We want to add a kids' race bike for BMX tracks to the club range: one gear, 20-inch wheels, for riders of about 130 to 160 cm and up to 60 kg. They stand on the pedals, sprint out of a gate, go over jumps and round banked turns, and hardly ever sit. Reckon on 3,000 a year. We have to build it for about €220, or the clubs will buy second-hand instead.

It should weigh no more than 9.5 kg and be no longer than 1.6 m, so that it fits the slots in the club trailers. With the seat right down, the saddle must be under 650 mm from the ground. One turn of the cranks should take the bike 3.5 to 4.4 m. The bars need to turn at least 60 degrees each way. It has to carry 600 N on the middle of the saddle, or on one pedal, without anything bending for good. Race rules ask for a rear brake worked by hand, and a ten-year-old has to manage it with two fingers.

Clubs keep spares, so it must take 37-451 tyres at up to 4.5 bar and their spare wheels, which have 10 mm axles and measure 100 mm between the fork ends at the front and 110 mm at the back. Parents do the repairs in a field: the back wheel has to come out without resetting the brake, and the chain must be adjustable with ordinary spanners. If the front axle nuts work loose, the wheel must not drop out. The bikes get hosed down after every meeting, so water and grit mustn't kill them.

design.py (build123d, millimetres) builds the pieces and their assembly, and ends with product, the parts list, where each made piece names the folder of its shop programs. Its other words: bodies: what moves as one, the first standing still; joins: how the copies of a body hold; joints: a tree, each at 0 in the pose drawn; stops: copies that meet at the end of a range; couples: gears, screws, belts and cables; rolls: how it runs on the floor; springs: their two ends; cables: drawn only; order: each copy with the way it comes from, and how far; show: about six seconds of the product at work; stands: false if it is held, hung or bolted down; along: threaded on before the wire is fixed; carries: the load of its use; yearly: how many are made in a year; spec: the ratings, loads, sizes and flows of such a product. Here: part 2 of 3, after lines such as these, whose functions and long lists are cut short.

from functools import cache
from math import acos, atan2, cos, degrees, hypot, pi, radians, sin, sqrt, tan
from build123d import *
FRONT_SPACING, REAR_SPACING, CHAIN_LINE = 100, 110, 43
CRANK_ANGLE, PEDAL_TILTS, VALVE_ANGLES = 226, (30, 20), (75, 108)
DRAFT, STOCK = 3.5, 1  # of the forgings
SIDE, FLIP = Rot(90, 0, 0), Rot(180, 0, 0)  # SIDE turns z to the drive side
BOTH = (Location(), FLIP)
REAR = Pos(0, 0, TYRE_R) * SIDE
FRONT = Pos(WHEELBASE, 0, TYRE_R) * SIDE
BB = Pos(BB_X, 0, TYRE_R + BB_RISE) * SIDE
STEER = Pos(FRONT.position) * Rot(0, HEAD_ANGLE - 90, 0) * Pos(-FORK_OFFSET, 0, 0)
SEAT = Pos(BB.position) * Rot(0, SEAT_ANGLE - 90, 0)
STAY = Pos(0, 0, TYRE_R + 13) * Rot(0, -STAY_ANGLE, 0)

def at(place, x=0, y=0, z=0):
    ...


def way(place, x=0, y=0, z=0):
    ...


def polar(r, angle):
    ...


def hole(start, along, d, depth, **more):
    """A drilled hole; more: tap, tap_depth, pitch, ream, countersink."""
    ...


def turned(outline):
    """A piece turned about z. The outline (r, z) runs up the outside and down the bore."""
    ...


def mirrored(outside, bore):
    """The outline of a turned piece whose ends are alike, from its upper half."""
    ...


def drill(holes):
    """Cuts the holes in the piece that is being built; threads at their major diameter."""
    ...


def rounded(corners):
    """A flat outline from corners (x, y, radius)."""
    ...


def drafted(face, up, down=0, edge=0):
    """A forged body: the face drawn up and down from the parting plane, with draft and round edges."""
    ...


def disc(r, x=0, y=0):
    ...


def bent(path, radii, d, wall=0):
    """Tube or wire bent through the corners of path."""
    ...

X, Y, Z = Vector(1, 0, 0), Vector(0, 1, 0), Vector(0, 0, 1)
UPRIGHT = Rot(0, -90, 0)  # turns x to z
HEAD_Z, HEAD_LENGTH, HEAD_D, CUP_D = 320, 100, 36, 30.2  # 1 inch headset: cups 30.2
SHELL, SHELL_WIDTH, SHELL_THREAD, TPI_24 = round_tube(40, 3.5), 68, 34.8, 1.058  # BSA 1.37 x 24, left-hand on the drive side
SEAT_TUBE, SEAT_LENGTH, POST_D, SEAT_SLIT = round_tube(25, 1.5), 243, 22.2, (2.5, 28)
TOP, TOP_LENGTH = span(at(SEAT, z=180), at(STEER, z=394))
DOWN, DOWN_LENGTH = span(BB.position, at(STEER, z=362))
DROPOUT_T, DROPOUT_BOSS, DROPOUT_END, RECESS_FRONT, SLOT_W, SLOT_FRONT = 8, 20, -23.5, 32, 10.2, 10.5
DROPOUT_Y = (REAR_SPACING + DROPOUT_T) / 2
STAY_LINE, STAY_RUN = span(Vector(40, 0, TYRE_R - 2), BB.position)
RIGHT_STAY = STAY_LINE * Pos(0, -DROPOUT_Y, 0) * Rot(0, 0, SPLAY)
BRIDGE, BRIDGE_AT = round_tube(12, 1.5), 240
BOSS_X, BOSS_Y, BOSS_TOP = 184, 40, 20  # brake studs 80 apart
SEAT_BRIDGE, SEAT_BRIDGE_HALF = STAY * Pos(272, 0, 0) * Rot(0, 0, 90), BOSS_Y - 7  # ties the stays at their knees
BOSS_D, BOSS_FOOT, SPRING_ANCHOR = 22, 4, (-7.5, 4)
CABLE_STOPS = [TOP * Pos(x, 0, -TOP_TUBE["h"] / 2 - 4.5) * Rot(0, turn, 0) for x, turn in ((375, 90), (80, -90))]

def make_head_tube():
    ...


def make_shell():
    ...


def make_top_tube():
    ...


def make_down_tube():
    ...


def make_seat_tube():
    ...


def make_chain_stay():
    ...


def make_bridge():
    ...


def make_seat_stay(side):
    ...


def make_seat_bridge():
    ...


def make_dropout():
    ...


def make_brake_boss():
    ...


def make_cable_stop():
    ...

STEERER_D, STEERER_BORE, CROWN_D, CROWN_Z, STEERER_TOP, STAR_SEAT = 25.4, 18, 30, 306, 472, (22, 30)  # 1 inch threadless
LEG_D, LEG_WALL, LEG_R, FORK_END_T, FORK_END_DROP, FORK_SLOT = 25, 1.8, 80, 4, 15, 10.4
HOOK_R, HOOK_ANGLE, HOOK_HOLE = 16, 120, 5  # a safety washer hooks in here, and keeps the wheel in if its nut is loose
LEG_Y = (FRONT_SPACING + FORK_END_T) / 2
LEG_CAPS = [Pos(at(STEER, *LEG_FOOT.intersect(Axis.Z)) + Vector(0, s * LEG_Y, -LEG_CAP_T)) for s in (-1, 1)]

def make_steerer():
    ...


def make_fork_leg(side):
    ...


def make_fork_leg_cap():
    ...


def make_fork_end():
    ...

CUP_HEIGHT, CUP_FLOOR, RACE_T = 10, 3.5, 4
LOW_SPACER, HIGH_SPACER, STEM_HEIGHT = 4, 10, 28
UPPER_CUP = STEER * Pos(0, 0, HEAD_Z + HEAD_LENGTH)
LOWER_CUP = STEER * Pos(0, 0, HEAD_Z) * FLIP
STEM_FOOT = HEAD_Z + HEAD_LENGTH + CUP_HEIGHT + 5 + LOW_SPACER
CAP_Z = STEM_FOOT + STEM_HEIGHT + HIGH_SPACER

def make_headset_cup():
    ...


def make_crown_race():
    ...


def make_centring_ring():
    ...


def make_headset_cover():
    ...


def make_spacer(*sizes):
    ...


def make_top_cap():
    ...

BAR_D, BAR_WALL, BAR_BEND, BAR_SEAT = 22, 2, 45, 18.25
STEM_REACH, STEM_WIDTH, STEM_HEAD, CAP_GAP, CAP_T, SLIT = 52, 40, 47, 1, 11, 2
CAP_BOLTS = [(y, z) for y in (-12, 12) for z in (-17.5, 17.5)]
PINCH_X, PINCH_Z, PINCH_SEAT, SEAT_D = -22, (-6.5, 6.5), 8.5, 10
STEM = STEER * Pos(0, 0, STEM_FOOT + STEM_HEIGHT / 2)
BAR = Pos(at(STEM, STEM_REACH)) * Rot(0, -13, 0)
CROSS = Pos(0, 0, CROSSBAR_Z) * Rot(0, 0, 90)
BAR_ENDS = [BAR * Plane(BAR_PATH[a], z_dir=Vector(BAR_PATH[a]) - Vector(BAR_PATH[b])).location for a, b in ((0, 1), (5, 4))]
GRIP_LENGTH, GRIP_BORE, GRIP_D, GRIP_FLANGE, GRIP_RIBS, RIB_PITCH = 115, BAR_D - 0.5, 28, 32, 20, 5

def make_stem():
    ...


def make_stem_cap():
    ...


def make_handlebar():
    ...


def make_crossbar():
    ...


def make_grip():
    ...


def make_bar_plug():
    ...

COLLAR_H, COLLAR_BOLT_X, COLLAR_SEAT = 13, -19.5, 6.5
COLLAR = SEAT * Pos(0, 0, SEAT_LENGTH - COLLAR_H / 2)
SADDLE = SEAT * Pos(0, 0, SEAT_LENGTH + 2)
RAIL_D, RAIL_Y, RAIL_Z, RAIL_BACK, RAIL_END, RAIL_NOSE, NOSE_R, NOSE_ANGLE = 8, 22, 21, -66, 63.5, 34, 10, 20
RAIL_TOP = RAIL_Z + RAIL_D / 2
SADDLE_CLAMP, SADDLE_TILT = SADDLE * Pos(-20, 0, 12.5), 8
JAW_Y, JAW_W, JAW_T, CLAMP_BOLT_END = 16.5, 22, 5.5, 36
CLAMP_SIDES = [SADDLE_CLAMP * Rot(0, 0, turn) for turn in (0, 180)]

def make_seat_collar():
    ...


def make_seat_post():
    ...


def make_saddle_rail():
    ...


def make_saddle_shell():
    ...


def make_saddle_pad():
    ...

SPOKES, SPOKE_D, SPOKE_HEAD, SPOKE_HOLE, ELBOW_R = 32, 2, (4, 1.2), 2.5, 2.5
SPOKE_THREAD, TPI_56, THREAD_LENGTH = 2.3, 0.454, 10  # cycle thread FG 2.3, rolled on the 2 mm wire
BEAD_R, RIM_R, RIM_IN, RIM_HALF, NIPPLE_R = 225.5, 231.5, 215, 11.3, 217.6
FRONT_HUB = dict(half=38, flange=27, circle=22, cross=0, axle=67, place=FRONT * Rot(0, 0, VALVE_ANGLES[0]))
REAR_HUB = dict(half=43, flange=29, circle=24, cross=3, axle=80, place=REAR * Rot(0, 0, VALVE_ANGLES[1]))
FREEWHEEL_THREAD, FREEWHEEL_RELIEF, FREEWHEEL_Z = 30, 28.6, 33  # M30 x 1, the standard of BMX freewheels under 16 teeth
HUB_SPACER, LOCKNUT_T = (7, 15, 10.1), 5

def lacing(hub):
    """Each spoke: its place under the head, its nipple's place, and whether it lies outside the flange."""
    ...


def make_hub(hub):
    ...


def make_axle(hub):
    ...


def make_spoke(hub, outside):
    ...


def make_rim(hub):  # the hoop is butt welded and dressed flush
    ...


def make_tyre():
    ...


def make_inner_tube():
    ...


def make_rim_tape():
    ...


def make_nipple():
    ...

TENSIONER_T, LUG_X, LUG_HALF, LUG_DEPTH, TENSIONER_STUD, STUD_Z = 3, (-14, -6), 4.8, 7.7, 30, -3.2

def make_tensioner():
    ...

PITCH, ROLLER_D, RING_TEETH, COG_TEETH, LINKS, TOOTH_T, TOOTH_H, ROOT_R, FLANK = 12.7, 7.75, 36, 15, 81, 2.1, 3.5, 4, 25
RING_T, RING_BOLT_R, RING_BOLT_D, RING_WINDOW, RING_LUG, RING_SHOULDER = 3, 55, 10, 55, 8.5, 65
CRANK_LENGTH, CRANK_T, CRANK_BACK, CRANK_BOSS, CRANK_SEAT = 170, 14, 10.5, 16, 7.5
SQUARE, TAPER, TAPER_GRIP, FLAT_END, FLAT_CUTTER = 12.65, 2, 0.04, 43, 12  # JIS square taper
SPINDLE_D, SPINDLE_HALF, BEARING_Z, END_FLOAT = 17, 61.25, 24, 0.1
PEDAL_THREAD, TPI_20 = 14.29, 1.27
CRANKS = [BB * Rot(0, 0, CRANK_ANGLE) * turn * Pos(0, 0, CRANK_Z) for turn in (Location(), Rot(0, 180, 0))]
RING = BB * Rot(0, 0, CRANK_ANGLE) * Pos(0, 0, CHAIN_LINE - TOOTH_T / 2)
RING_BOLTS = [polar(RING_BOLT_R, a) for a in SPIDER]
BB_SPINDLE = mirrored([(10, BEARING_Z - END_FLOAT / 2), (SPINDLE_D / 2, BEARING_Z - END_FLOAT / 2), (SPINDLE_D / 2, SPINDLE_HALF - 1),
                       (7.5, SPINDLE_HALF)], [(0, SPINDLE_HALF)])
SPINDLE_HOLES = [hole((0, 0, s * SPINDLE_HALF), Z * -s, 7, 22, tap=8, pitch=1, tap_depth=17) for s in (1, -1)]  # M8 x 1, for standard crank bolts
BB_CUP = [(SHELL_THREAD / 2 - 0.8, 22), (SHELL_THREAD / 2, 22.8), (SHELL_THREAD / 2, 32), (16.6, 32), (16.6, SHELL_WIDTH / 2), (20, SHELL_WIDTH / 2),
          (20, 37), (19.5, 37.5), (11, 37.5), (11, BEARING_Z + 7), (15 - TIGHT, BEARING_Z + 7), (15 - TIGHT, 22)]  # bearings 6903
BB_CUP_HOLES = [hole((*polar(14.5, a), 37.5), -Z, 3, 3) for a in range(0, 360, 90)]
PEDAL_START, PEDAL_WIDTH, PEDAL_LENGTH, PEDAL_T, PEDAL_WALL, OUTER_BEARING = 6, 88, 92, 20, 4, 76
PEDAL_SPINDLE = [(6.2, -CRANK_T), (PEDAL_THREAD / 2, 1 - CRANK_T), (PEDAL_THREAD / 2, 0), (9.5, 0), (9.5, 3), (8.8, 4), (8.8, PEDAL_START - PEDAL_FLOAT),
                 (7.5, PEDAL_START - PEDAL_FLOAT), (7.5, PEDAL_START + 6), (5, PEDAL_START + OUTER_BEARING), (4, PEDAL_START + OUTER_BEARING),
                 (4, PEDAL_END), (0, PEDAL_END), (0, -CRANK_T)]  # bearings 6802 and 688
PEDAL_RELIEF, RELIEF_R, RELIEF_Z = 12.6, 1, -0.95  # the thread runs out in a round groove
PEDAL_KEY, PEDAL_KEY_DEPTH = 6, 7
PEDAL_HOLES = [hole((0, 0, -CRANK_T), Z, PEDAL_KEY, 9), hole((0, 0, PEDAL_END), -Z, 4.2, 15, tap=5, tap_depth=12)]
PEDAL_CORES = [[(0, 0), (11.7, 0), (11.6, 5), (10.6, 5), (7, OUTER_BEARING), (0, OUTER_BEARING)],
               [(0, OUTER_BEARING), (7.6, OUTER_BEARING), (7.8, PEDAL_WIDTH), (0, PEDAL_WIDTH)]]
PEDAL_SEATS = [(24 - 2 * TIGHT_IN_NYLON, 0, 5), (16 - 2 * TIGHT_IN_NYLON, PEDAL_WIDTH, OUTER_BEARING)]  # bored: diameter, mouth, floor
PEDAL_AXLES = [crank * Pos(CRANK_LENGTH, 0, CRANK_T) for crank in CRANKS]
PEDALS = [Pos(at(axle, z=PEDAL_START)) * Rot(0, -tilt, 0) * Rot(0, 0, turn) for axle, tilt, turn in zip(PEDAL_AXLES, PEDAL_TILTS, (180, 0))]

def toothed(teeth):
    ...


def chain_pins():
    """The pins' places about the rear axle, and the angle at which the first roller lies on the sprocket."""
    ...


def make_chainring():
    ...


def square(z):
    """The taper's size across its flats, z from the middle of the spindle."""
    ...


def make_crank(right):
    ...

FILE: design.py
def make_bb_spindle():
    with BuildPart() as part:
        add(turned(BB_SPINDLE))
        with BuildPart(mode=Mode.PRIVATE) as flat:
            with BuildSketch(Plane.XZ):
                SlotArc(Edge.make_line(*[(square(z) / 2 + FLAT_CUTTER / 2, z) for z in (FLAT_END, SPINDLE_HALF + 5)]), FLAT_CUTTER)
            extrude(amount=SPINDLE_D, both=True)
        add([side * Rot(0, 0, turn) * flat.part for side in BOTH for turn in (0, 90, 180, 270)], mode=Mode.SUBTRACT)
        drill(SPINDLE_HOLES)
    return part.part


def make_bb_cup():
    with BuildPart() as part:
        add(turned(BB_CUP))
        drill(BB_CUP_HOLES)
    return part.part


def make_pedal_spindle():
    with BuildPart() as part:
        add(turned(PEDAL_SPINDLE))
        with Locations((0, 0, RELIEF_Z)):
            Torus(PEDAL_RELIEF / 2 + RELIEF_R, RELIEF_R, mode=Mode.SUBTRACT)
        drill(PEDAL_HOLES)
        with BuildSketch(Plane.XY.offset(-CRANK_T)):
            RegularPolygon(PEDAL_KEY / 2, 6, major_radius=False)
        extrude(amount=PEDAL_KEY_DEPTH, mode=Mode.SUBTRACT)
    return part.part


def pedal_form():
    half = PEDAL_LENGTH / 2
    plan = [(14, 0.5, 6), (half, 16, 9), (half, 76, 9), (32, PEDAL_WIDTH - 0.5, 7)]
    studs = [(28, 9.5), (half - 2, 26), (half - 2, 46), (half - 2, 66), (26, PEDAL_WIDTH - 2.5)]
    with BuildPart() as part:
        outline = rounded([*plan, *[(-x, y, r) for x, y, r in plan[::-1]]])
        extrude(outline, PEDAL_T / 2, taper=1)
        with BuildSketch():
            add(outline)
            offset(amount=-PEDAL_WALL)
            with Locations((0, 46)):
                Rectangle(PEDAL_LENGTH, 3, mode=Mode.SUBTRACT)
        extrude(amount=PEDAL_T / 2, taper=-1, mode=Mode.SUBTRACT)
        with BuildSketch(Plane.XY.offset(PEDAL_T / 2)), Locations(*[(s * x, y) for s in (1, -1) for x, y in studs]):
            Circle(1.5)
        extrude(amount=3, taper=5)
        mirror(about=Plane.XY)
        with Locations(Rot(-90, 0, 0)):
            add(turned([(0, 0), (15.1, 0), (15.1, 5.5), (13.7, 8), (10.4, 70), (11.4, 76), (11.4, PEDAL_WIDTH), (0, PEDAL_WIDTH)]))
    return part.part


def make_pedal():
    with BuildPart() as part:
        add(pedal_form())
        with Locations(Rot(-90, 0, 0)):
            add([turned(core) for core in PEDAL_CORES], mode=Mode.SUBTRACT)
            add([turned([(0, a), (d / 2, a), (d / 2, b), (0, b)]) for d, a, b in PEDAL_SEATS], mode=Mode.SUBTRACT)
    return part.part


def make_chain():  # its half link is drawn flat
    pins = chain_pins()[0]
    with BuildPart() as part:
        plates = []
        for k, (a, b) in enumerate(zip(pins, pins[1:] + pins[:1])):
            z = 1.2 + 1.1 * (k % 2)
            plates += [Plane((a + b) / 2 + Z * h, x_dir=b - a, z_dir=Z) * chain_plate() for h in (z, -z - 1)]
        add(plates + [Pos(p) * turned(mirrored([(ROLLER_D / 2, 1.1), (1.8, 1.1), (1.8, 3.8)], [(0, 3.8)])) for p in pins])
    return part.part


@cache
def chain_plate():
    with BuildPart() as part:
        with BuildSketch():
            SlotCenterToCenter(PITCH, 8.2)
            with Locations((0, 10), (0, -10)):
                Circle(7.2, mode=Mode.SUBTRACT)
        extrude(amount=1)
    return part.part


def make_freewheel_body():
    return turned([(25, FREEWHEEL_Z), (25, 36), (21.5, 36), (21.5, 45.2), (24, 45.2), (24, 47.5), (FREEWHEEL_THREAD / 2, 47.5), (FREEWHEEL_THREAD / 2, FREEWHEEL_Z)])


def make_freewheel_sprocket():
    with BuildPart() as part:
        extrude(Pos(0, 0, CHAIN_LINE) * toothed(COG_TEETH), TOOTH_T / 2, both=True)
        add(turned([(0, 36.1), (25, 36.1), (25, 45.1), (0, 45.1)]))
        Cylinder(21.6, 100, mode=Mode.SUBTRACT)
    return part.part


# ---- Brake: linear pull, on standard 8 mm studs
STUD_FLANGE, STUD_LENGTH, ARM_HUB, ARM_FACE, ARM_T, ARM_LENGTH, ARM_TIP_Y, LEVER_ARM = 8, 16, 15.7, 5.35, 14, 103, -6, 38
PAD_GAP, PAD_LENGTH, PAD_WIDTH, PAD_R, PAD_SEAT = 1.2, 50, 8, 226.5, 6.5
PAD_SLOT, PAD_TRAVEL = 6.4, 6  # the pad follows the rim when the axle is moved to tension the chain
# The anchor's thick washer rests on a heel behind the screw and on the wire, which stands out of a groove in a lower step
WIRE_OFFSET, WIRE_GROOVE, ANCHOR_HEEL, HEEL_X, ANCHOR_STEP, ANCHOR_DEPTH = 3.5, (1.5, 0.4), 0.7, 4, -0.2, 9.5
STUD_TOP = BOSS_TOP + STUD_FLANGE + STUD_LENGTH
ARM_Z = STUD_TOP - (STUD_LENGTH - ARM_HUB) / 2 - ARM_FACE
AXLE_X, _, AXLE_Z = at(STAY.inverse(), *REAR.position)
PAD_X = AXLE_X + sqrt(PAD_R ** 2 - (ARM_Z - AXLE_Z) ** 2) - BOSS_X
PAD_TILT = degrees(atan2(ARM_Z - AXLE_Z, BOSS_X + PAD_X - AXLE_X))
PAD_ARC = degrees((PAD_LENGTH - PAD_WIDTH) / 2 / PAD_R)
ARM_SWING = degrees(PAD_GAP / (PAD_X + PAD_WIDTH / 2 + PAD_R * (cos(radians(PAD_TILT - PAD_ARC)) - cos(radians(PAD_TILT)))))
LEVER_SWING = degrees(2 * ARM_LENGTH * radians(ARM_SWING) / LEVER_ARM)
PIVOTS = [STAY * Pos(BOSS_X, s * BOSS_Y, 0) for s in (-1, 1)]
ARMS = [PIVOTS[0] * Pos(0, 0, ARM_Z) * FLIP, PIVOTS[1] * Pos(0, 0, ARM_Z)]
PADS = [arm * Pos(PAD_X, 0, 0) * Rot(0, s * PAD_TILT, 0) * Rot(-90, 0, 0) for arm, s in zip(ARMS, (1, -1))]
SPRING_D, SPRING_Z, SPRING_LEG, SPRING_SLANT, SPRING_PRELOAD = 2.5, BOSS_TOP + 3.5, 77, 14, 28  # return springs and their centring screws
SPRING_RADII, SPRING_TURNS, SPRING_PITCH = [3.8, -SPRING_ANCHOR[0], 3.8], 2, 2.7
SPRING_WRAP = 360 * SPRING_TURNS + 90 + SPRING_SLANT
SPRING_RISE = Z * SPRING_PITCH * SPRING_WRAP / 360
SPRING_KNEE = Vector(SPRING_ANCHOR[0], -SPRING_ANCHOR[0] * tan(radians(45 + SPRING_SLANT / 2)), SPRING_Z)
SPRING_HOOK = SPRING_KNEE + Vector(*polar(SPRING_LEG, -SPRING_SLANT))
# The lined guide sits loose in a hinged yoke: with the pads pressed to the rim its nose comes out, and the wire lifts through the slot
YOKE_LENGTH, YOKE_W, YOKE_T, YOKE_R, YOKE_HALF, YOKE_HOLE, YOKE_SLOT = 34, 11, 2, 2, 5.4, 4.5, 2
YOKE_HOLES = [hole((0, 0, YOKE_HALF + YOKE_T), -Z, YOKE_HOLE, 17), hole((0, -YOKE_LENGTH - YOKE_T, 0), Y, YOKE_HOLE, 3)]
NOODLE_D, NOODLE_WALL, NOODLE_R, NOODLE_DROOP, LINER = 5, 1, 20, 25, (2.9, 0.5)
NOODLE_PATH = [(0, 2, 0), (0, 29, 0), tuple(at(Rot(0, NOODLE_DROOP, 0), 32, 29))]
GUIDE_NOSE = [(1.5, -3), (1.8, -2.5), (1.8, 0), (3.25, 0), (3.25, 7), (3, 7.5), (2.55, 7.5), (2.55, 2), (1, 1.45), (1, -3)]
ANCHOR = ARMS[0] * Pos(ARM_LENGTH + WIRE_OFFSET, ARM_TIP_Y, -ANCHOR_HEEL) * FLIP
YOKE = ARMS[1] * Pos(ARM_LENGTH, ARM_TIP_Y, 0)
NOODLE = YOKE * Pos(0, -YOKE_LENGTH, 0)
FERRULE = mirrored([(3.5, 7), (3, 7.5)], [(2.55, 7.5), (2.55, 1.5), (1.25, 1)])
FERRULE_PLACE = NOODLE * Plane(NOODLE_PATH[2], z_dir=Vector(NOODLE_PATH[2]) - Vector(NOODLE_PATH[1])).location * Pos(0, 0, 1.5)
LEVER_DROOP, LEVER_PIVOT, BRACKET_T, BLADE_T, BLADE_SLOT, SLOT_FLOOR, SLOT_CUTTER = 42, (13, 29), 14, 5.7, 6, 4, 50
BLADE_FACED, WIRE_SLIT, WIRE_ENTRY = 10, 2, 2.5  # the wire drops in through the entry, and swings round in the slit
WIRE_SLIT_AT = Vector(0, LEVER_ARM) + Vector(*polar(SLOT_CUTTER / 2, 150))
CABLE_Y, ADJUSTER_X, LEVER_BOLT_Y = LEVER_PIVOT[1] + LEVER_ARM, -26, -19.5
BAR_OUT = way(BAR_ENDS[0], z=1)
LEVER = Plane(at(BAR_ENDS[0], z=-GRIP_LENGTH - 8), x_dir=BAR_OUT, z_dir=BAR_OUT.cross(way(Rot(0, LEVER_DROOP, 0), 1))).location
BLADE = LEVER * Pos(*LEVER_PIVOT)
ADJUSTER_PLACE = LEVER * Pos(ADJUSTER_X, CABLE_Y, 0) * UPRIGHT
BRACKET_HOLES = [hole((9, 0, 0), -X, 21.5, 20, ream=BAR_D), hole((*LEVER_PIVOT, BRACKET_T / 2), -Z, 4.8, 16, ream=4.97),
                 hole((0, LEVER_BOLT_Y, BRACKET_T / 2), -Z, 5.5, BRACKET_T / 2 - 0.5), hole((0, LEVER_BOLT_Y, -SLIT / 2), -Z, 4.2, 9, tap=5),
                 hole((ADJUSTER_X, CABLE_Y, 0), X, 6.8, 22, tap=8)]
BLADE_HOLES = [hole((0, 0, BLADE_T / 2), -Z, 5.2, 7), hole((0, LEVER_ARM, BLADE_T / 2), -Z, 7.2, 7)]
ADJUSTER = [(3.2, -12), (4, -11.2), (4, 5), (3.1, 5), (3.1, 7), (6, 7), (6, 17), (4.5, 20), (2.6, 20), (2.6, 11), (1.25, 10.5), (1.25, -12)]


def arm_sides(right):
    """Which way of z faces away from the frame, and where the tip's eye lies."""
    return (-1, ARM_LENGTH + WIRE_OFFSET) if right else (1, ARM_LENGTH)


def arm_forging(right):
    (up, tip), long, wide = arm_sides(right), PAD_TRAVEL + 8, PAD_SEAT + 1.5 * STOCK
    with BuildPart() as part:
        add(drafted(rounded([(0, -5.5, 3), (62, -5.5, 40), (tip, ARM_TIP_Y - 4, 2), (tip, ARM_TIP_Y + 4, 2), (62, 5, 60), (0, 6, 3)]), 5, 5, 1.5))
        add(drafted(disc(9), *(ARM_FACE + STOCK, 6)[::up], 1))
        add(drafted(disc(6.2), *(0, ARM_HUB - ARM_FACE)[::up], 0.8))  # the spring's arbor
        add(drafted(rounded([(PAD_X - long, -wide, 2.5), (PAD_X + long, -wide, 2.5), (PAD_X + long, wide, 2.5), (PAD_X - long, wide, 2.5)]), ARM_T / 2, ARM_T / 2, 0.8))
        add(drafted(disc(7.5, tip, ARM_TIP_Y), ANCHOR_DEPTH, 2, 1) if right else drafted(disc(6, tip, ARM_TIP_Y), 5, 5, 1))
    return part.part


def arm_holes(right):
    up, tip = arm_sides(right)
    eye = hole((tip, ARM_TIP_Y, ANCHOR_DEPTH), -Z, 4.2, 13, tap=5) if right else hole((tip, ARM_TIP_Y, 5), -Z, 3.8, 12, ream=3.97)
    return [hole((0, 0, up * ARM_FACE), Z * -up, 7.8, 18, ream=8.03), hole((SPRING_HOOK.X, 5.5, 0), -Y, 3.3, 15, tap=4), eye]


def make_brake_arm(right):
    up, tip = arm_sides(right)
    with BuildPart() as part:
        add(arm_forging(right))
        with Locations((0, 0, up * (ARM_FACE + 2))):
            Box(20, 20, 4, mode=Mode.SUBTRACT)
        with Locations(*[(PAD_X, s * (PAD_SEAT + 2), 0) for s in (1, -1)]):
            Box(2 * PAD_TRAVEL + 20, 4, 20, mode=Mode.SUBTRACT)
        with BuildSketch(Plane.XZ), Locations((PAD_X, 0)):
            SlotCenterToCenter(2 * PAD_TRAVEL, PAD_SLOT)
        extrude(amount=PAD_SEAT, both=True, mode=Mode.SUBTRACT)
        if right:
            with BuildSketch(Plane.XZ):
                with Locations((tip + HEEL_X, -ANCHOR_HEEL), (tip + HEEL_X - 6, -ANCHOR_STEP)):
                    Rectangle(12, 8, align=(Align.CENTER, Align.MAX))
                with Locations((ARM_LENGTH, WIRE_GROOVE[1] - WIRE_GROOVE[0] / 2 - ANCHOR_STEP)):
                    Circle(WIRE_GROOVE[0] / 2)
            extrude(amount=20, both=True, mode=Mode.SUBTRACT)
        drill(arm_holes(right))
    return part.part


def spring_path(side):
    """The spring's corners, with its coil left out: that winds round the stud, and lifts the leg by SPRING_RISE."""
    x, y = SPRING_ANCHOR
    return [Vector(p[0], side * p[1], p[2]) for p in map(tuple, ((x, -y, BOSS_TOP - 6), (x, -y, SPRING_Z), SPRING_KNEE, SPRING_HOOK, SPRING_HOOK + Z * 12))]


def make_brake_spring(side):
    foot, heel, _, hook, tip = spring_path(side)
    coil = Rot(0, 0, 180) * Helix(SPRING_PITCH, SPRING_RISE.Z, SPRING_RADII[1], (0, 0, SPRING_Z), lefthand=side > 0).edge()
    with BuildPart() as part:
        with BuildSketch(Plane(coil @ 0, z_dir=coil % 0)):
            Circle(SPRING_D / 2)
        sweep(path=coil, is_frenet=True)
        add(bent([foot, heel, coil @ 0 + Y * side * 0.3], SPRING_RADII[0], SPRING_D - 0.1))
        add(bent([coil @ 0.997, hook + SPRING_RISE, tip + SPRING_RISE], SPRING_RADII[2], SPRING_D - 0.1))
    return part.part


def make_yoke():
    with BuildPart() as part:
        with BuildSketch(Plane.YZ):
            for grow, mode in ((YOKE_T, Mode.ADD), (0, Mode.SUBTRACT)):
                RectangleRounded(2 * (YOKE_LENGTH + grow), 2 * (YOKE_HALF + grow), YOKE_R + grow, mode=mode)
        extrude(amount=YOKE_W, both=True)
        with BuildSketch(), Locations((0, -YOKE_LENGTH)):
            SlotCenterToCenter(2 * YOKE_LENGTH, YOKE_W, rotation=90)
        extrude(amount=YOKE_W, both=True, mode=Mode.INTERSECT)
        with Locations((YOKE_W / 2, -YOKE_LENGTH, 0)):
            Box(YOKE_W, 3 * YOKE_T, YOKE_SLOT, mode=Mode.SUBTRACT)
        drill(YOKE_HOLES)
    return part.part


def make_noodle(d=NOODLE_D, wall=NOODLE_WALL):
    return bent(NOODLE_PATH, [NOODLE_R], d, wall)


def make_guide_nose():
    return turned(GUIDE_NOSE)


def make_guide_ferrule():
    return turned(FERRULE)


def make_brake_stud():
    with BuildPart() as part:
        add(turned([(0, BOSS_TOP - 9), (4, BOSS_TOP - 9), (4, BOSS_TOP), (3.99, BOSS_TOP + 1), (3.99, STUD_TOP), (3, STUD_TOP), (3, STUD_TOP - 12), (0, STUD_TOP - 12)]))
        with BuildSketch(Plane.XY.offset(BOSS_TOP)):
            Circle(5.5)
            Rectangle(9, 12, mode=Mode.INTERSECT)
        extrude(amount=STUD_FLANGE)
    return part.part


def make_brake_pad():  # its steel stud and ball washers are drawn as one with the rubber
    face = RIM_HALF + PAD_GAP - BOSS_Y
    with BuildPart() as part:
        with BuildSketch(Plane.XY.offset(face)), Locations((-PAD_R, 0)):
            SlotArc(Edge.make_circle(PAD_R, start_angle=-PAD_ARC, end_angle=PAD_ARC), PAD_WIDTH)
        extrude(amount=9)
        add(turned([(0, face + 8), (5.5, face + 8), (5.5, -PAD_SEAT - 3), (6.5, -PAD_SEAT - 2), (6.5, -PAD_SEAT), (3, -PAD_SEAT), (3, 14), (0, 14)]))
    return part.part


def make_pad_nut():
    with BuildPart() as part:
        add(turned([(6.5, PAD_SEAT), (6.5, 8), (4.5, 9), (4.5, 20), (0, 20), (0, 16), (3, 16), (3, PAD_SEAT)]))
        key_socket(20, 5, 3.5)
    return part.part

def bracket_forging():
    with BuildPart() as part:
        add(drafted(rounded([(-6.5, -26, 4), (6.5, -26, 4), (6.5, 19, 2), (20, 22, 5), (20, 35, 8), (10, 46, 6), (-8, 55, 6), (-11, CABLE_Y + 7, 3),
                             (ADJUSTER_X, CABLE_Y + 7, 3), (ADJUSTER_X, CABLE_Y - 8, 5), (-6.5, 26, 15)]), BRACKET_T / 2, BRACKET_T / 2, 1.5))
        with BuildPart(mode=Mode.PRIVATE) as ring:
            add(drafted(rounded([(-7.5, -17, 0), (7.5, -17, 0), (7.5, 17, 0), (-7.5, 17, 0)]), 17, 17))
            Cylinder(14.5, 20, rotation=(0, 90, 0), mode=Mode.INTERSECT)
        add(ring.part)
    return part.part


def make_lever_bracket():
    with BuildPart() as part:
        add(bracket_forging())
        with Locations((0, -15, 0)):
            Box(20, 30, SLIT, mode=Mode.SUBTRACT)
        with BuildSketch(), Locations((SLOT_FLOOR + SLOT_CUTTER / 2, LEVER_PIVOT[1] + 25)):
            SlotCenterToCenter(50, SLOT_CUTTER, rotation=90)
        extrude(amount=BLADE_SLOT / 2, both=True, mode=Mode.SUBTRACT)
        drill(BRACKET_HOLES)
    return part.part


def blade_forging():
    heel = SLOT_FLOOR - LEVER_PIVOT[0]
    with BuildPart() as part:
        add(drafted(rounded([(-6, -6.5, 5), (7, -6.5, 5), (12, 19, 8), (28, 22.5, 2), (28, 27.5, 2), (14, 32, 8), (7, LEVER_ARM + 7, 6),
                             (-7, LEVER_ARM + 7, 6), (heel, 19, 5), (heel, 7, 5)]), BLADE_T / 2 + STOCK, BLADE_T / 2, 0.8))
        add(drafted(rounded([(19, 19.5, 3), (58, 22, 50), (80, 31, 3), (77, 37.5, 3), (57, 29, 40), (19, 31, 3)]), 5.5, 5.5, 2))  # 20 of wire before it meets the grip
    return part.part


def make_lever_blade():
    with BuildPart() as part:
        add(blade_forging())
        with Locations((0, 0, BLADE_T / 2)):
            Box(2 * BLADE_FACED, 90, 3, align=(Align.CENTER, Align.CENTER, Align.MIN), mode=Mode.SUBTRACT)
        with Locations(WIRE_SLIT_AT):
            Cylinder(SLOT_CUTTER / 2, WIRE_SLIT, mode=Mode.SUBTRACT)
        with Locations((0, LEVER_ARM, -WIRE_SLIT / 2)):
            Box(WIRE_ENTRY, 10, BLADE_T, align=(Align.CENTER, Align.MIN, Align.MIN), mode=Mode.SUBTRACT)
        drill(BLADE_HOLES)
    return part.part


def make_adjuster():
    return turned(ADJUSTER)


# ---- Standard parts
def key_socket(top, flats, depth):
    add(Pos(0, 0, top - depth) * hexagon(flats, depth), mode=Mode.SUBTRACT)


def hexagon(flats, height):
    with BuildPart() as part:
        with BuildSketch():
            RegularPolygon(flats / 2, 6, major_radius=False)
        extrude(amount=height)
    return part.part


@cache
def socket_screw(d, length, head, flats):
    """head: its outline (r, z) from the shank to its top."""
    with BuildPart() as part:
        add(turned([(0, -length), (d / 2 - 0.6, -length), (d / 2, 0.6 - length), *head, (0, head[-1][1])]))
        key_socket(head[-1][1], flats, 0.4 * d)
    return part.part


def cap_screw(d, length):
    r = {5: 4.25, 6: 5}[d]
    return socket_screw(d, length, ((d / 2, 0), (r, 0), (r, 0.9 * d), (0.9 * r, d)), d - 1)


def button_screw(d, length):
    r, flats = {5: (4.75, 3), 6: (5.25, 4)}[d]
    return socket_screw(d, length, ((d / 2, 0), (r, 0), (r, 0.08 * d), (0.8 * r, 0.35 * d), (0.5 * r, 0.55 * d)), flats)


def countersunk_screw(d, length):
    return socket_screw(d, length, ((d / 2, -0.62 * d), (1.12 * d, 0)), d - 2)


def set_screw(d, length):
    return socket_screw(d, length, ((d / 2, 0),), d / 2)


def dowel(d, length):
    return turned([(0, 0), (d / 2, 0), (d / 2, length), (0, length)])


def tapping_screw(d, length):
    return turned([(0, -length), (0.5, -length), (d / 2, 0.8 * d - length), (d / 2, 0), (0.95 * d, 0), (0.95 * d, 0.48 * d), (0.63 * d, 0.83 * d), (0, 0.83 * d)])


@cache
def nut(d, flats, height):
    with BuildPart() as part:
        add(hexagon(flats, height))
        add(turned([(flats / 2, 0), (flats * 0.6, 1), (flats * 0.6, height - 1), (flats / 2, height), (d / 2, height), (d / 2, 0)]), mode=Mode.INTERSECT)
    return part.part


def ring(bore, d, height):
    return turned([(d / 2, 0), (d / 2, height), (bore / 2, height), (bore / 2, 0)])


def make_safety_washer():
    with BuildPart() as part:
        with BuildSketch():
            Circle(10)
            Rectangle(HOOK_R + 1, 3.6, align=(Align.MIN, Align.CENTER))
            Circle(5.25, mode=Mode.SUBTRACT)
        extrude(amount=2)
        with Locations((HOOK_R, 0, 0)):
            Box(2, 3.6, FORK_END_T - 0.3, align=(Align.CENTER, Align.CENTER, Align.MAX))
        fillet(part.edges().filter_by(Axis.Y).group_by(Axis.X)[-1].sort_by(Axis.Z)[-1], 1.9)
    return part.part


def saddle_clamp():
    """The band round the post; the jaws, whose teeth lock on the band, with their cross bolt; and a plate that a nut draws onto a rail."""
    post = at(SADDLE_CLAMP.inverse() * SADDLE)
    with BuildPart() as band:
        Cylinder(9, 2 * JAW_Y, rotation=(90, 0, 0))
        with Locations((post.X, 0, 0)):
            Cylinder(POST_D / 2 + 2, 20)
            Cylinder(POST_D / 2, 20, mode=Mode.SUBTRACT)
        Box(post.X + 2, SLIT, 20, mode=Mode.SUBTRACT)
        Cylinder(4.1, 2 * RAIL_Y, rotation=(90, 0, 0), mode=Mode.SUBTRACT)
    with BuildPart() as jaws:
        with BuildSketch(Plane.XZ.offset(JAW_Y)):
            RectangleRounded(JAW_W, 18, 5)
        extrude(amount=RAIL_Y - 1 - JAW_Y)
        with Locations((0, 0.5 - RAIL_Y, -7.5)):
            Box(10, 1, 3)
        with BuildSketch(Plane.YZ), Locations((-RAIL_Y, post.Z + RAIL_Z + 5)):
            SlotCenterToCenter(10, RAIL_D, rotation=90)
        extrude(amount=JAW_W, both=True, mode=Mode.SUBTRACT)
        mirror(about=Plane.XZ)
        Cylinder(4, 2 * CLAMP_BOLT_END, rotation=(90, 0, 0))
    with BuildPart() as plate:
        with BuildSketch(Plane.XZ.offset(RAIL_Y)):
            with Locations((0, 3)):
                RectangleRounded(JAW_W, 24, 5)
            Circle(4.1, mode=Mode.SUBTRACT)
        extrude(amount=JAW_T)
        with Locations((0, -RAIL_Y, post.Z + RAIL_Z)):
            Cylinder(RAIL_D / 2, JAW_W, rotation=(0, 90, 0), mode=Mode.SUBTRACT)
    return band.part, jaws.part, plate.part


def bearing(bore, d, width):
    """Inner and outer ring."""
    inner, lip = bore + 0.32 * (d - bore), d / 2 - 0.1 * (d - bore)
    return ring(bore, inner, width), turned([(d / 2, 0), (d / 2, width), (lip, width), (lip, width - 0.3), (inner / 2 + 0.1, width - 0.3),
                                             (inner / 2 + 0.1, 0.3), (lip, 0.3), (lip, 0)])


def headset_bearing():
    return (turned([(16.2, 0), (16.2, 6.5), (15.1, 6.5), (13.575, 4.975), (13.575, 0)]), ring(32.6, 38, 6.5))


def star_nut(bore, thread):
    r = bore / 2 + 0.04
    return turned([(4.5, -12), (4.5, -11), (r, -9), (r, -8), (4.5, -10), (4.5, -4), (r, -2), (r, -1), (4.5, -3), (4.5, 0), (thread / 2, 0), (thread / 2, -12)])


def make_crank_screw():
    return socket_screw(8, 16, ((4, 0), (8.5, 0), (8.5, 2.5), (6.5, 3.5), (6.5, 6), (6, 6.5)), 6)


def make_ring_bolt():
    return socket_screw(8, 16, ((4, 0), (6, 0), (6, 0.8), (5, 1.6)), 5)


def make_ring_nut():
    with BuildPart() as part:
        add(turned([(6, -1), (6, 0), (RING_BOLT_D / 2 - 0.05, 0), (RING_BOLT_D / 2 - 0.05, 12), (4, 12), (4, -1)]))
        with Locations((0, 0, -1)):
            Box(14, 2, 1.6, mode=Mode.SUBTRACT)
    return part.part


HUBS = (FRONT_HUB, REAR_HUB)
HUB_ENDS = [(hub["place"] * side, hub["half"]) for hub in HUBS for side in BOTH]
AXLE_SEATS = [*[FRONT * side * Pos(0, 0, FRONT_SPACING / 2 + FORK_END_T) for side in BOTH],
              *[REAR * side * Pos(0, 0, REAR_SPACING / 2 + DROPOUT_T + TENSIONER_T) for side in BOTH]]
TENSIONERS = [REAR * side * Pos(0, 0, REAR_SPACING / 2 + DROPOUT_T) for side in BOTH]
TENSIONER_ENDS = [place * Pos(DROPOUT_END, 0, STUD_Z) * UPRIGHT for place in TENSIONERS]

if __name__ == "__main__":
    hub_in, hub_out = bearing(10, 26, 8)
    bb_in, bb_out = bearing(17, 30, 7)
    big_in, big_out = bearing(15, 24, 5)
    small_in, small_out = bearing(8, 16, 5)
    head_in, head_out = headset_bearing()
    clamp_band, clamp_jaws, clamp_plate = saddle_clamp()
    chain_stay, dropout, boss, cable_stop = make_chain_stay(), make_dropout(), make_brake_boss(), make_cable_stop()
    fork_end, cup, grip, plug, tensioner = make_fork_end(), make_headset_cup(), make_grip(), make_bar_plug(), make_tensioner()
    tyre, inner_tube, tape, nipple = make_tyre(), make_inner_tube(), make_rim_tape(), make_nipple()
    front_spoke, outer_spoke, inner_spoke = make_spoke(FRONT_HUB, False), make_spoke(REAR_HUB, True), make_spoke(REAR_HUB, False)
    bb_cup, pedal, pedal_spindle, pad = make_bb_cup(), make_pedal(), make_pedal_spindle(), make_brake_pad()
    assembly = Compound(children=[
        STEER * Pos(0, 0, HEAD_Z + HEAD_LENGTH / 2) * make_head_tube(),  # Head tube-1
        TOP * make_top_tube(),  # Top tube-1
        DOWN * make_down_tube(),  # Down tube-1
        SEAT * UPRIGHT * make_seat_tube(),  # Seat tube-1
        BB * UPRIGHT * make_shell(),  # Bottom bracket shell-1
        *[STAY_LINE * side * STAY_LINE.inverse() * RIGHT_STAY * chain_stay for side in BOTH],  # Chain stay
        STAY_LINE * Pos(BRIDGE_AT, 0, 0) * Rot(0, 0, 90) * make_bridge(),  # Stay bridge-1
        STAY * make_seat_stay(-1),  # Right seat stay-1
        STAY * make_seat_stay(1),  # Left seat stay-1
        SEAT_BRIDGE * make_seat_bridge(),  # Seat stay bridge-1
        *[REAR * Pos(0, 0, s * DROPOUT_Y) * dropout for s in (1, -1)],  # Dropout
        *[pivot * boss for pivot in PIVOTS],  # Brake boss
        *[place * cable_stop for place in CABLE_STOPS],  # Cable stop
        STEER * make_steerer(),  # Steerer-1
        STEER * make_fork_leg(-1),  # Right fork leg-1
        STEER * make_fork_leg(1),  # Left fork leg-1
        *[FRONT * Pos(0, 0, s * LEG_Y - FORK_END_T / 2) * fork_end for s in (1, -1)],  # Fork end
        *[place * make_fork_leg_cap() for place in LEG_CAPS],  # Fork leg cap
        *[place * cup for place in (LOWER_CUP, UPPER_CUP)],  # Headset cup
        *[place * Pos(0, 0, CUP_FLOOR) * head_out for place in (LOWER_CUP, UPPER_CUP)],  # Headset bearing outer
        *[place * Pos(0, 0, CUP_FLOOR) * head_in for place in (LOWER_CUP, UPPER_CUP)],  # Headset bearing inner
        STEER * Pos(0, 0, CROWN_Z) * make_crown_race(),  # Crown race-1
        UPPER_CUP * Pos(0, 0, CUP_HEIGHT) * make_centring_ring(),  # Centring ring-1
        UPPER_CUP * Pos(0, 0, CUP_HEIGHT) * make_headset_cover(),  # Headset cover-1
        STEER * Pos(0, 0, STEM_FOOT - LOW_SPACER) * make_spacer(LOW_SPACER),  # Low spacer-1
        STEER * Pos(0, 0, CAP_Z - HIGH_SPACER) * make_spacer(HIGH_SPACER),  # High spacer-1
        STEER * Pos(0, 0, CAP_Z) * make_top_cap(),  # Top cap-1
        STEER * Pos(0, 0, CAP_Z + 3.92) * countersunk_screw(6, 30),  # Top cap screw-1
        STEER * Pos(0, 0, STEERER_TOP - 10) * star_nut(STAR_SEAT[0], 6),  # Star nut-1
        STEM * make_stem(),  # Stem-1
        STEM * Pos(STEM_REACH, 0, 0) * make_stem_cap(),  # Stem cap-1
        *[STEM * Pos(STEM_REACH + CAP_T, y, z) * Rot(0, 90, 0) * cap_screw(6, 25) for y, z in CAP_BOLTS],  # Stem cap screw
        *[STEM * Pos(PINCH_X, -PINCH_SEAT, z) * SIDE * cap_screw(5, 20) for z in PINCH_Z],  # Stem pinch screw
        BAR * make_handlebar(),  # Handlebar-1
        BAR * CROSS * make_crossbar(),  # Crossbar-1
        *[end * grip for end in BAR_ENDS],  # Grip
        *[end * plug for end in BAR_ENDS],  # Bar plug
        *[end * Pos(0, 0, 1.4) * countersunk_screw(5, 25) for end in BAR_ENDS],  # Bar plug screw
        *[end * Pos(0, 0, -11) * star_nut(BAR_SEAT, 5) for end in BAR_ENDS],  # Bar star nut
        COLLAR * make_seat_collar(),  # Seat collar-1
        COLLAR * Pos(COLLAR_BOLT_X, -COLLAR_SEAT, 0) * SIDE * cap_screw(5, 16),  # Collar screw-1
        SADDLE * make_seat_post(),  # Seat post-1
        SADDLE * make_saddle_shell(),  # Saddle shell-1
        SADDLE * make_saddle_pad(),  # Saddle pad-1
        SADDLE * make_saddle_rail(),  # Saddle rail-1
        SADDLE * Pos(RAIL_NOSE, 0, RAIL_TOP - RAIL_D) * FLIP * ring(5.3, 25, 1.6),  # Rail washer-1
        SADDLE * Pos(RAIL_NOSE, 0, RAIL_TOP - RAIL_D - 1.6) * FLIP * tapping_screw(4.8, 22),  # Rail screw-1
        SADDLE_CLAMP * clamp_band,  # Saddle clamp band-1
        SADDLE_CLAMP * clamp_jaws,  # Saddle clamp jaws-1
        *[side * clamp_plate for side in CLAMP_SIDES],  # Rail plate
        *[side * SIDE * Pos(0, 0, RAIL_Y + JAW_T) * nut(8, 13, 6.8) for side in CLAMP_SIDES],  # Saddle clamp nut
        FRONT_HUB["place"] * make_hub(FRONT_HUB),  # Front hub-1
        REAR_HUB["place"] * make_hub(REAR_HUB),  # Rear hub-1
        FRONT * make_axle(FRONT_HUB),  # Front axle-1
        REAR * make_axle(REAR_HUB),  # Rear axle-1
        *[end * Pos(0, 0, half - 8) * hub_out for end, half in HUB_ENDS],  # Hub bearing outer
        *[end * Pos(0, 0, half - 8) * hub_in for end, half in HUB_ENDS],  # Hub bearing inner
        *[end * Pos(0, 0, half) * make_spacer(*HUB_SPACER) for end, half in HUB_ENDS],  # Hub spacer
        *[end * Pos(0, 0, half + HUB_SPACER[0]) * nut(10, 16, LOCKNUT_T) for end, half in HUB_ENDS],  # Locknut
        *[seat * Rot(0, 0, s * HOOK_ANGLE) * make_safety_washer() for seat, s in zip(AXLE_SEATS, (1, -1))],  # Safety washer
        *[seat * ring(10.5, 20, 2) for seat in AXLE_SEATS[2:]],  # Axle washer
        *[seat * Pos(0, 0, 2) * nut(10, 16, 8.4) for seat in AXLE_SEATS],  # Axle nut
        FRONT_HUB["place"] * make_rim(FRONT_HUB),  # Front rim-1
        REAR_HUB["place"] * make_rim(REAR_HUB),  # Rear rim-1
        *[FRONT_HUB["place"] * head * front_spoke for head, _, _ in lacing(FRONT_HUB)],  # Front spoke
        *[REAR_HUB["place"] * head * outer_spoke for head, _, outside in lacing(REAR_HUB) if outside],  # Outer rear spoke
        *[REAR_HUB["place"] * head * inner_spoke for head, _, outside in lacing(REAR_HUB) if not outside],  # Inner rear spoke
        *[hub["place"] * seat * nipple for hub in HUBS for _, seat, _ in lacing(hub)],  # Nipple
        *[hub["place"] * tape for hub in HUBS],  # Rim tape
        *[hub["place"] * inner_tube for hub in HUBS],  # Inner tube
        *[hub["place"] * tyre for hub in HUBS],  # Tyre
        *[place * tensioner for place in TENSIONERS],  # Chain tensioner
        *[place * Pos(LUG_X[1] - TENSIONER_STUD, 0, STUD_Z) * UPRIGHT * set_screw(5, TENSIONER_STUD) for place in TENSIONERS],  # Tensioner screw
        *[end * ring(5.3, 15, 2) for end in TENSIONER_ENDS],  # Tensioner washer
        *[end * Pos(0, 0, 2) * nut(5, 8, 4.7) for end in TENSIONER_ENDS],  # Tensioner nut
        REAR * make_freewheel_body(),  # Freewheel body-1
        REAR * Rot(0, 0, chain_pins()[1]) * make_freewheel_sprocket(),  # Freewheel sprocket-1
        REAR * Pos(0, 0, CHAIN_LINE) * make_chain(),  # Chain-1
        BB * bb_cup,  # Right bracket cup-1
        BB * FLIP * bb_cup,  # Left bracket cup-1
        *[BB * side * Pos(0, 0, BEARING_Z) * bb_out for side in BOTH],  # Bracket bearing outer
        *[BB * side * Pos(0, 0, BEARING_Z) * bb_in for side in BOTH],  # Bracket bearing inner
        BB * Rot(0, 0, CRANK_ANGLE) * make_bb_spindle(),  # Crank spindle-1
        CRANKS[0] * make_crank(True),  # Right crank-1
        CRANKS[1] * make_crank(False),  # Left crank-1
        *[crank * Pos(0, 0, CRANK_SEAT) * make_crank_screw() for crank in CRANKS],  # Crank screw
        RING * make_chainring(),  # Chainring-1
        *[CRANKS[0] * Pos(*bolt, 4) * make_ring_bolt() for bolt in RING_BOLTS],  # Chainring bolt
        *[RING * Pos(*bolt) * make_ring_nut() for bolt in RING_BOLTS],  # Chainring nut
        PEDAL_AXLES[0] * pedal_spindle,  # Right pedal spindle-1
        PEDAL_AXLES[1] * pedal_spindle,  # Left pedal spindle-1

        *[place * pedal for place in PEDALS],  # Pedal
        *[axle * Pos(0, 0, PEDAL_START) * big_out for axle in PEDAL_AXLES],  # Large pedal bearing outer
        *[axle * Pos(0, 0, PEDAL_START) * big_in for axle in PEDAL_AXLES],  # Large pedal bearing inner
        *[axle * Pos(0, 0, PEDAL_START + OUTER_BEARING) * small_out for axle in PEDAL_AXLES],  # Small pedal bearing outer
        *[axle * Pos(0, 0, PEDAL_START + OUTER_BEARING) * small_in for axle in PEDAL_AXLES],  # Small pedal bearing inner
        *[axle * Pos(0, 0, PEDAL_START + OUTER_BEARING + 5) * button_screw(5, 10) for axle in PEDAL_AXLES],  # Pedal screw
        *[pivot * make_brake_stud() for pivot in PIVOTS],  # Brake stud
        ARMS[0] * make_brake_arm(True),  # Right brake arm-1
        ARMS[1] * make_brake_arm(False),  # Left brake arm-1
        PIVOTS[0] * make_brake_spring(-1),  # Right brake spring-1
        PIVOTS[1] * make_brake_spring(1),  # Left brake spring-1
        *[pivot * Pos(0, 0, STUD_TOP) * button_screw(6, 10) for pivot in PIVOTS],  # Brake pivot screw
        *[place * pad for place in PADS],  # Brake pad
        *[place * make_pad_nut() for place in PADS],  # Pad nut
        *[arm * Pos(SPRING_HOOK.X, SPRING_HOOK.Y + SPRING_D / 2 + 12, 0) * Rot(-90, 0, 0) * set_screw(4, 12) for arm in ARMS],  # Centring screw
        ANCHOR * ring(5.3, 15, 2),  # Cable anchor washer-1
        ANCHOR * Pos(0, 0, 2) * cap_screw(5, 12),  # Cable anchor screw-1
        YOKE * make_yoke(),  # Brake yoke-1
        YOKE * Pos(0, 0, -8) * dowel(4, 16),  # Yoke pin-1
        NOODLE * make_noodle(),  # Cable guide-1
        NOODLE * make_noodle(*LINER),  # Guide liner-1
        NOODLE * Rot(-90, 0, 0) * make_guide_nose(),  # Guide nose-1
        FERRULE_PLACE * make_guide_ferrule(),  # Guide ferrule-1
        LEVER * make_lever_bracket(),  # Lever bracket-1
        LEVER * Pos(0, LEVER_BOLT_Y, BRACKET_T / 2) * button_screw(5, 14),  # Lever clamp screw-1
        BLADE * make_lever_blade(),  # Lever blade-1
        BLADE * Pos(0, 0, -BRACKET_T / 2) * dowel(5, BRACKET_T),  # Lever pin-1
        BLADE * Pos(0, LEVER_ARM, -3) * dowel(7, 6),  # Cable nipple-1
        ADJUSTER_PLACE * make_adjuster(),  # Cable adjuster-1
        ADJUSTER_PLACE * nut(8, 13, 4),  # Adjuster nut-1
    ])


def some(name, first=1, last=None):
    return [f"{name}-{k}" for k in range(first, (last or first) + 1)]


def made(material, finish, **more):
    return dict(material=material, finish=finish, **more)


def bought(name, finish=None, **more):
    return dict(bought=name, **({"finish": finish} if finish else {}), **more)


def thread(male, d, pitch, a, b, axis=Z):
    return {"male": male, "d": d, "pitch": pitch, "from": tuple(axis * a), "to": tuple(axis * b)}


def put(copies, start=None, travel=40, **more):
    return {"put": copies if isinstance(copies, list) else [copies], **({"from": start, "travel": travel} if start else {}), **more}


def pair(name, a, b=None, travel=40, first=1):
    """Two copies that come from opposite sides, or each its own way."""
    return [put(f"{name}-{first}", a, travel), put(f"{name}-{first + 1}", b or -a, travel)]


def rings(name, k, start, travel=40):
    return put([f"{name} outer-{k}", f"{name} inner-{k}"], start, travel)


def hinge(name, on, place, axis, **more):
    return dict(name=name, type="hinge", on=on, moves=name, at=place.position, axis=axis, **more)


def wheel(k, end, spokes):
    """The steps that build a wheel."""
    hub, a, b = HUBS[k - 1], 2 * k - 1, 2 * k
    nipples = [put(f"Nipple-{SPOKES * (k - 1) + n + 1}", way(hub["place"] * seat, z=1), 30) for n, (_, seat, _) in enumerate(lacing(hub))]
    return [put(f"{end} hub-1"), put(f"{end} axle-1", Y, 150), rings("Hub bearing", a, -Y, 60), rings("Hub bearing", b, Y, 60),
            *pair("Hub spacer", -Y, travel=50, first=a), *pair("Locknut", -Y, first=a), put(spokes, in_place="threaded"), put(f"{end} rim-1", Y, 80), *nipples,
            put(f"Rim tape-{k}", in_place="wound"), put(f"Inner tube-{k}", in_place="wound"), put(f"Tyre-{k}", in_place="opened")]  # each bead is worked over the flange with its far side in the well


ALU, ALU_HARD, STEEL = "aluminium 6061-T6", "aluminium 7075-T6", "structural steel S355"
CHROMOLY = "alloy steel 42CrMo4"  # hardened and tempered as sold, 30 HRC
BLACK_ZINC, LOCKED = "blackened steel", " with locking patch"  # the black screws are zinc plated under the black
SILVER, BLACK, ANODISED, BARE = "#d4d4d8 paint", "black paint", "black anodised", "aluminium"
FRAME = ["Head tube", "Top tube", "Down tube", "Seat tube", "Chain stay", "Stay bridge", "Right seat stay", "Left seat stay", "Seat stay bridge",
         "Dropout", "Brake boss", "Cable stop"]
PEDAL_MALE, CUP_MALE = [thread(True, PEDAL_THREAD, TPI_20, -2, -CRANK_T)], [thread(True, SHELL_THREAD, TPI_24, 32, 22)]
PEDAL_FEMALE = [{**thread(False, PEDAL_THREAD, TPI_20, 0, 0), "from": (CRANK_LENGTH, 0, CRANK_T), "to": (CRANK_LENGTH, 0, 0)}]
MADE = {
    **{name: made(ALU, SILVER) for name in FRAME},
    "Bottom bracket shell": made(ALU, SILVER, threads=[thread(False, SHELL_THREAD, TPI_24, s * 34, s * 19, X) for s in (1, -1)]),
    **{name: made(CHROMOLY, BLACK) for name in ("Steerer", "Right fork leg", "Left fork leg")},
    **{name: made(STEEL, BLACK) for name in ("Fork end", "Fork leg cap", "Saddle rail")},
    **{name: made(ALU, BLACK) for name in ("Handlebar", "Crossbar")},
    **{name: made(ALU, ANODISED) for name in (
        "Headset cup", "Crown race", "Centring ring", "Headset cover", "Low spacer", "High spacer", "Top cap", "Stem", "Stem cap", "Seat collar", "Seat post",
        "Front rim", "Chain tensioner", "Right brake arm", "Left brake arm", "Lever blade", "Cable guide", "Guide nose", "Guide ferrule")},
    "Brake yoke": made("stainless steel 304", "stainless steel"),
    "Lever bracket": made(ALU, ANODISED, threads=[{**thread(False, 8, 1.25, 0, 0), "from": (ADJUSTER_X, CABLE_Y, 0), "to": (ADJUSTER_X + 15, CABLE_Y, 0)}]),
    "Cable adjuster": made(ALU, BARE, threads=[thread(True, 8, 1.25, 5, -12)]),
    **{f"{side} crank": made(ALU_HARD, ANODISED, threads=PEDAL_FEMALE) for side in ("Right", "Left")},
    **{f"{side} bracket cup": made(ALU, ANODISED, threads=CUP_MALE) for side in ("Right", "Left")},
    **{f"{side} pedal spindle": made(CHROMOLY, "zinc steel", threads=PEDAL_MALE) for side in ("Right", "Left")},
    **{f"{side} brake spring": made("stainless spring steel 301", "stainless steel", flexible=True) for side in ("Right", "Left")},
    **{name: made(CHROMOLY, "zinc steel") for name in ("Front axle", "Rear axle", "Crank spindle")},
    **{name: made("stainless steel 304", "stainless steel", flexible=True) for name in ("Front spoke", "Outer rear spoke", "Inner rear spoke")},  # hard-drawn wire
    **{name: made(ALU, BARE) for name in ("Front hub", "Rear hub", "Hub spacer")},
    "Rear rim": made(ALU, BARE, inside=ANODISED),  # black, with the brake tracks machined bright
    "Chainring": made(ALU_HARD, ANODISED),
    "Bar plug": made(ALU, "#e0203e anodised"),
    "Grip": made("rubber", "black rubber"),
    "Pedal": made("PA6-GF30", "black plastic"),
    "Saddle shell": made("PA6-GF30", "black plastic"),
    "Saddle pad": made("foam", "#141c2c plastic"),
}
BOUGHT = {
    **{f"{name} {part}": bought(size) for part in ("outer", "inner") for name, size in (  # all sealed on both sides
        ("Hub bearing", "BEARING 6000"), ("Bracket bearing", "BEARING 6903"), ("Large pedal bearing", "BEARING 6802"), ("Small pedal bearing", "BEARING 688"))},
    **{f"Headset bearing {part}": bought("headset ball bearing 27.15 x 38 x 6.5", "steel", material="steel") for part in ("outer", "inner")},
    "Top cap screw": bought("ISO10642 M6x30", BLACK_ZINC), "Stem cap screw": bought("ISO4762 M6x25", BLACK_ZINC),
    "Stem pinch screw": bought("ISO4762 M5x20", BLACK_ZINC), "Bar plug screw": bought("ISO10642 M5x25" + LOCKED), "Collar screw": bought("ISO4762 M5x16"),
    "Rail screw": bought("TAPPING 4.8x22"), "Rail washer": bought("penny washer 5.3 x 25 x 1.6", "zinc steel", material="steel"),
    **{f"Saddle clamp {part}": bought("saddle clamp for a 22.2 post and 8 mm rails", BLACK_ZINC, material="steel", threads=threads) for part, threads in (
        ("band", []), ("jaws", [thread(True, 8, 1.25, s * RAIL_Y, s * CLAMP_BOLT_END, Y) for s in (1, -1)]))},
    "Rail plate": bought("grooved plate for an 8 mm rail, sold with the saddle clamp", BLACK_ZINC, material="steel"), "Saddle clamp nut": bought("ISO4032 M8", BLACK_ZINC),
    "Locknut": bought("ISO4035 M10x1"), "Axle washer": bought("ISO7089 M10", BLACK_ZINC), "Axle nut": bought("ISO4032 M10x1"),
    "Safety washer": bought("hooked safety washer for a 10 mm front axle", BLACK_ZINC, material="steel"),
    "Tensioner screw": bought("ISO4026 M5x30" + LOCKED, BLACK_ZINC), "Tensioner nut": bought("ISO4032 M5", BLACK_ZINC), "Pedal screw": bought("ISO7380 M5x10" + LOCKED),
    **{f"{name} washer": bought("heavy washer DIN 7349, 5.3 x 15 x 2", BLACK_ZINC, material="steel") for name in ("Tensioner", "Cable anchor")},
    "Crank screw": bought("flanged crank bolt M8 x 1 x 16" + LOCKED, "zinc steel", material="steel", threads=[thread(True, 8, 1, 0, -16)]),
    "Brake pivot screw": bought("ISO7380 M6x10" + LOCKED, BLACK_ZINC), "Centring screw": bought("ISO4026 M4x12" + LOCKED, BLACK_ZINC),
    "Cable anchor screw": bought("ISO4762 M5x12"), "Yoke pin": bought("ISO2338 4x16"),
    "Guide liner": bought("brake cable liner 2.9 x 1.9", "white plastic", material="HDPE", flexible=True),
    "Lever clamp screw": bought("ISO7380 M5x14", BLACK_ZINC), "Lever pin": bought("ISO2338 5x14"), "Adjuster nut": bought("ISO4035 M8"),
    "Cable nipple": bought("barrel nipple 7 x 6, cast on the brake wire", "zinc", material="zinc"),
    "Star nut": bought("star nut M6 for a 22 bore", "zinc steel", material="steel", threads=[thread(False, 6, 1, 0, -12)]),
    "Bar star nut": bought("star nut M5 for an 18 bore", "zinc steel", material="steel", threads=[thread(False, 5, 0.8, 0, -12)]),
    "Nipple": bought("spoke nipple FG 2.3 x 14", "black oxide", material="brass", threads=[thread(False, SPOKE_THREAD, TPI_56, 2, -8)]),
    "Rim tape": bought("high-pressure rim tape 451 x 16", "black plastic", material="PVC", flexible=True),
    "Inner tube": bought("inner tube 37-451 with valve", "black rubber", material="rubber", grams=110),
    "Tyre": bought("tyre 37-451 (20 x 1-3/8), 4.5 bar", "black rubber", material="rubber", grams=360),
    "Freewheel body": bought("freewheel 15 teeth, M30 x 1", "blackened steel", material="steel", threads=[thread(False, FREEWHEEL_THREAD, 1, FREEWHEEL_Z, 47.5)]),
    "Freewheel sprocket": bought("freewheel 15 teeth, M30 x 1", "blackened steel", material="steel"),
    "Chain": bought("roller chain 1/2 x 3/32, 81 links with a half link", "#8a7d6c steel", material="steel", grams=230),
    "Chainring bolt": bought("chainring bolt M8 x 0.75 x 16", BLACK_ZINC, material="steel", threads=[thread(True, 8, 0.75, 0, -16)]),
    "Chainring nut": bought("chainring sleeve nut M8 x 0.75", BLACK_ZINC, material="steel", threads=[thread(False, 8, 0.75, 12, -1)]),
    "Brake stud": bought("brake stud 8 x 16, M8 and M6" + LOCKED, "zinc steel", material="steel",
                         threads=[thread(True, 8, 1.25, BOSS_TOP, BOSS_TOP - 9), thread(False, 6, 1, STUD_TOP, STUD_TOP - 12)]),
    "Brake pad": bought("rim brake pad 50 mm on an M6 stud", "#1d5f5a rubber", material="rubber", threads=[thread(True, 6, 1, 0, 14)]),
    "Pad nut": bought("flanged brake pad nut M6", "zinc steel", material="steel", threads=[thread(False, 6, 1, PAD_SEAT, 16)]),
}
FRONT_SPOKES = some("Front spoke", 1, SPOKES)
REAR_SPOKES = some("Outer rear spoke", 1, SPOKES // 2) + some("Inner rear spoke", 1, SPOKES // 2)
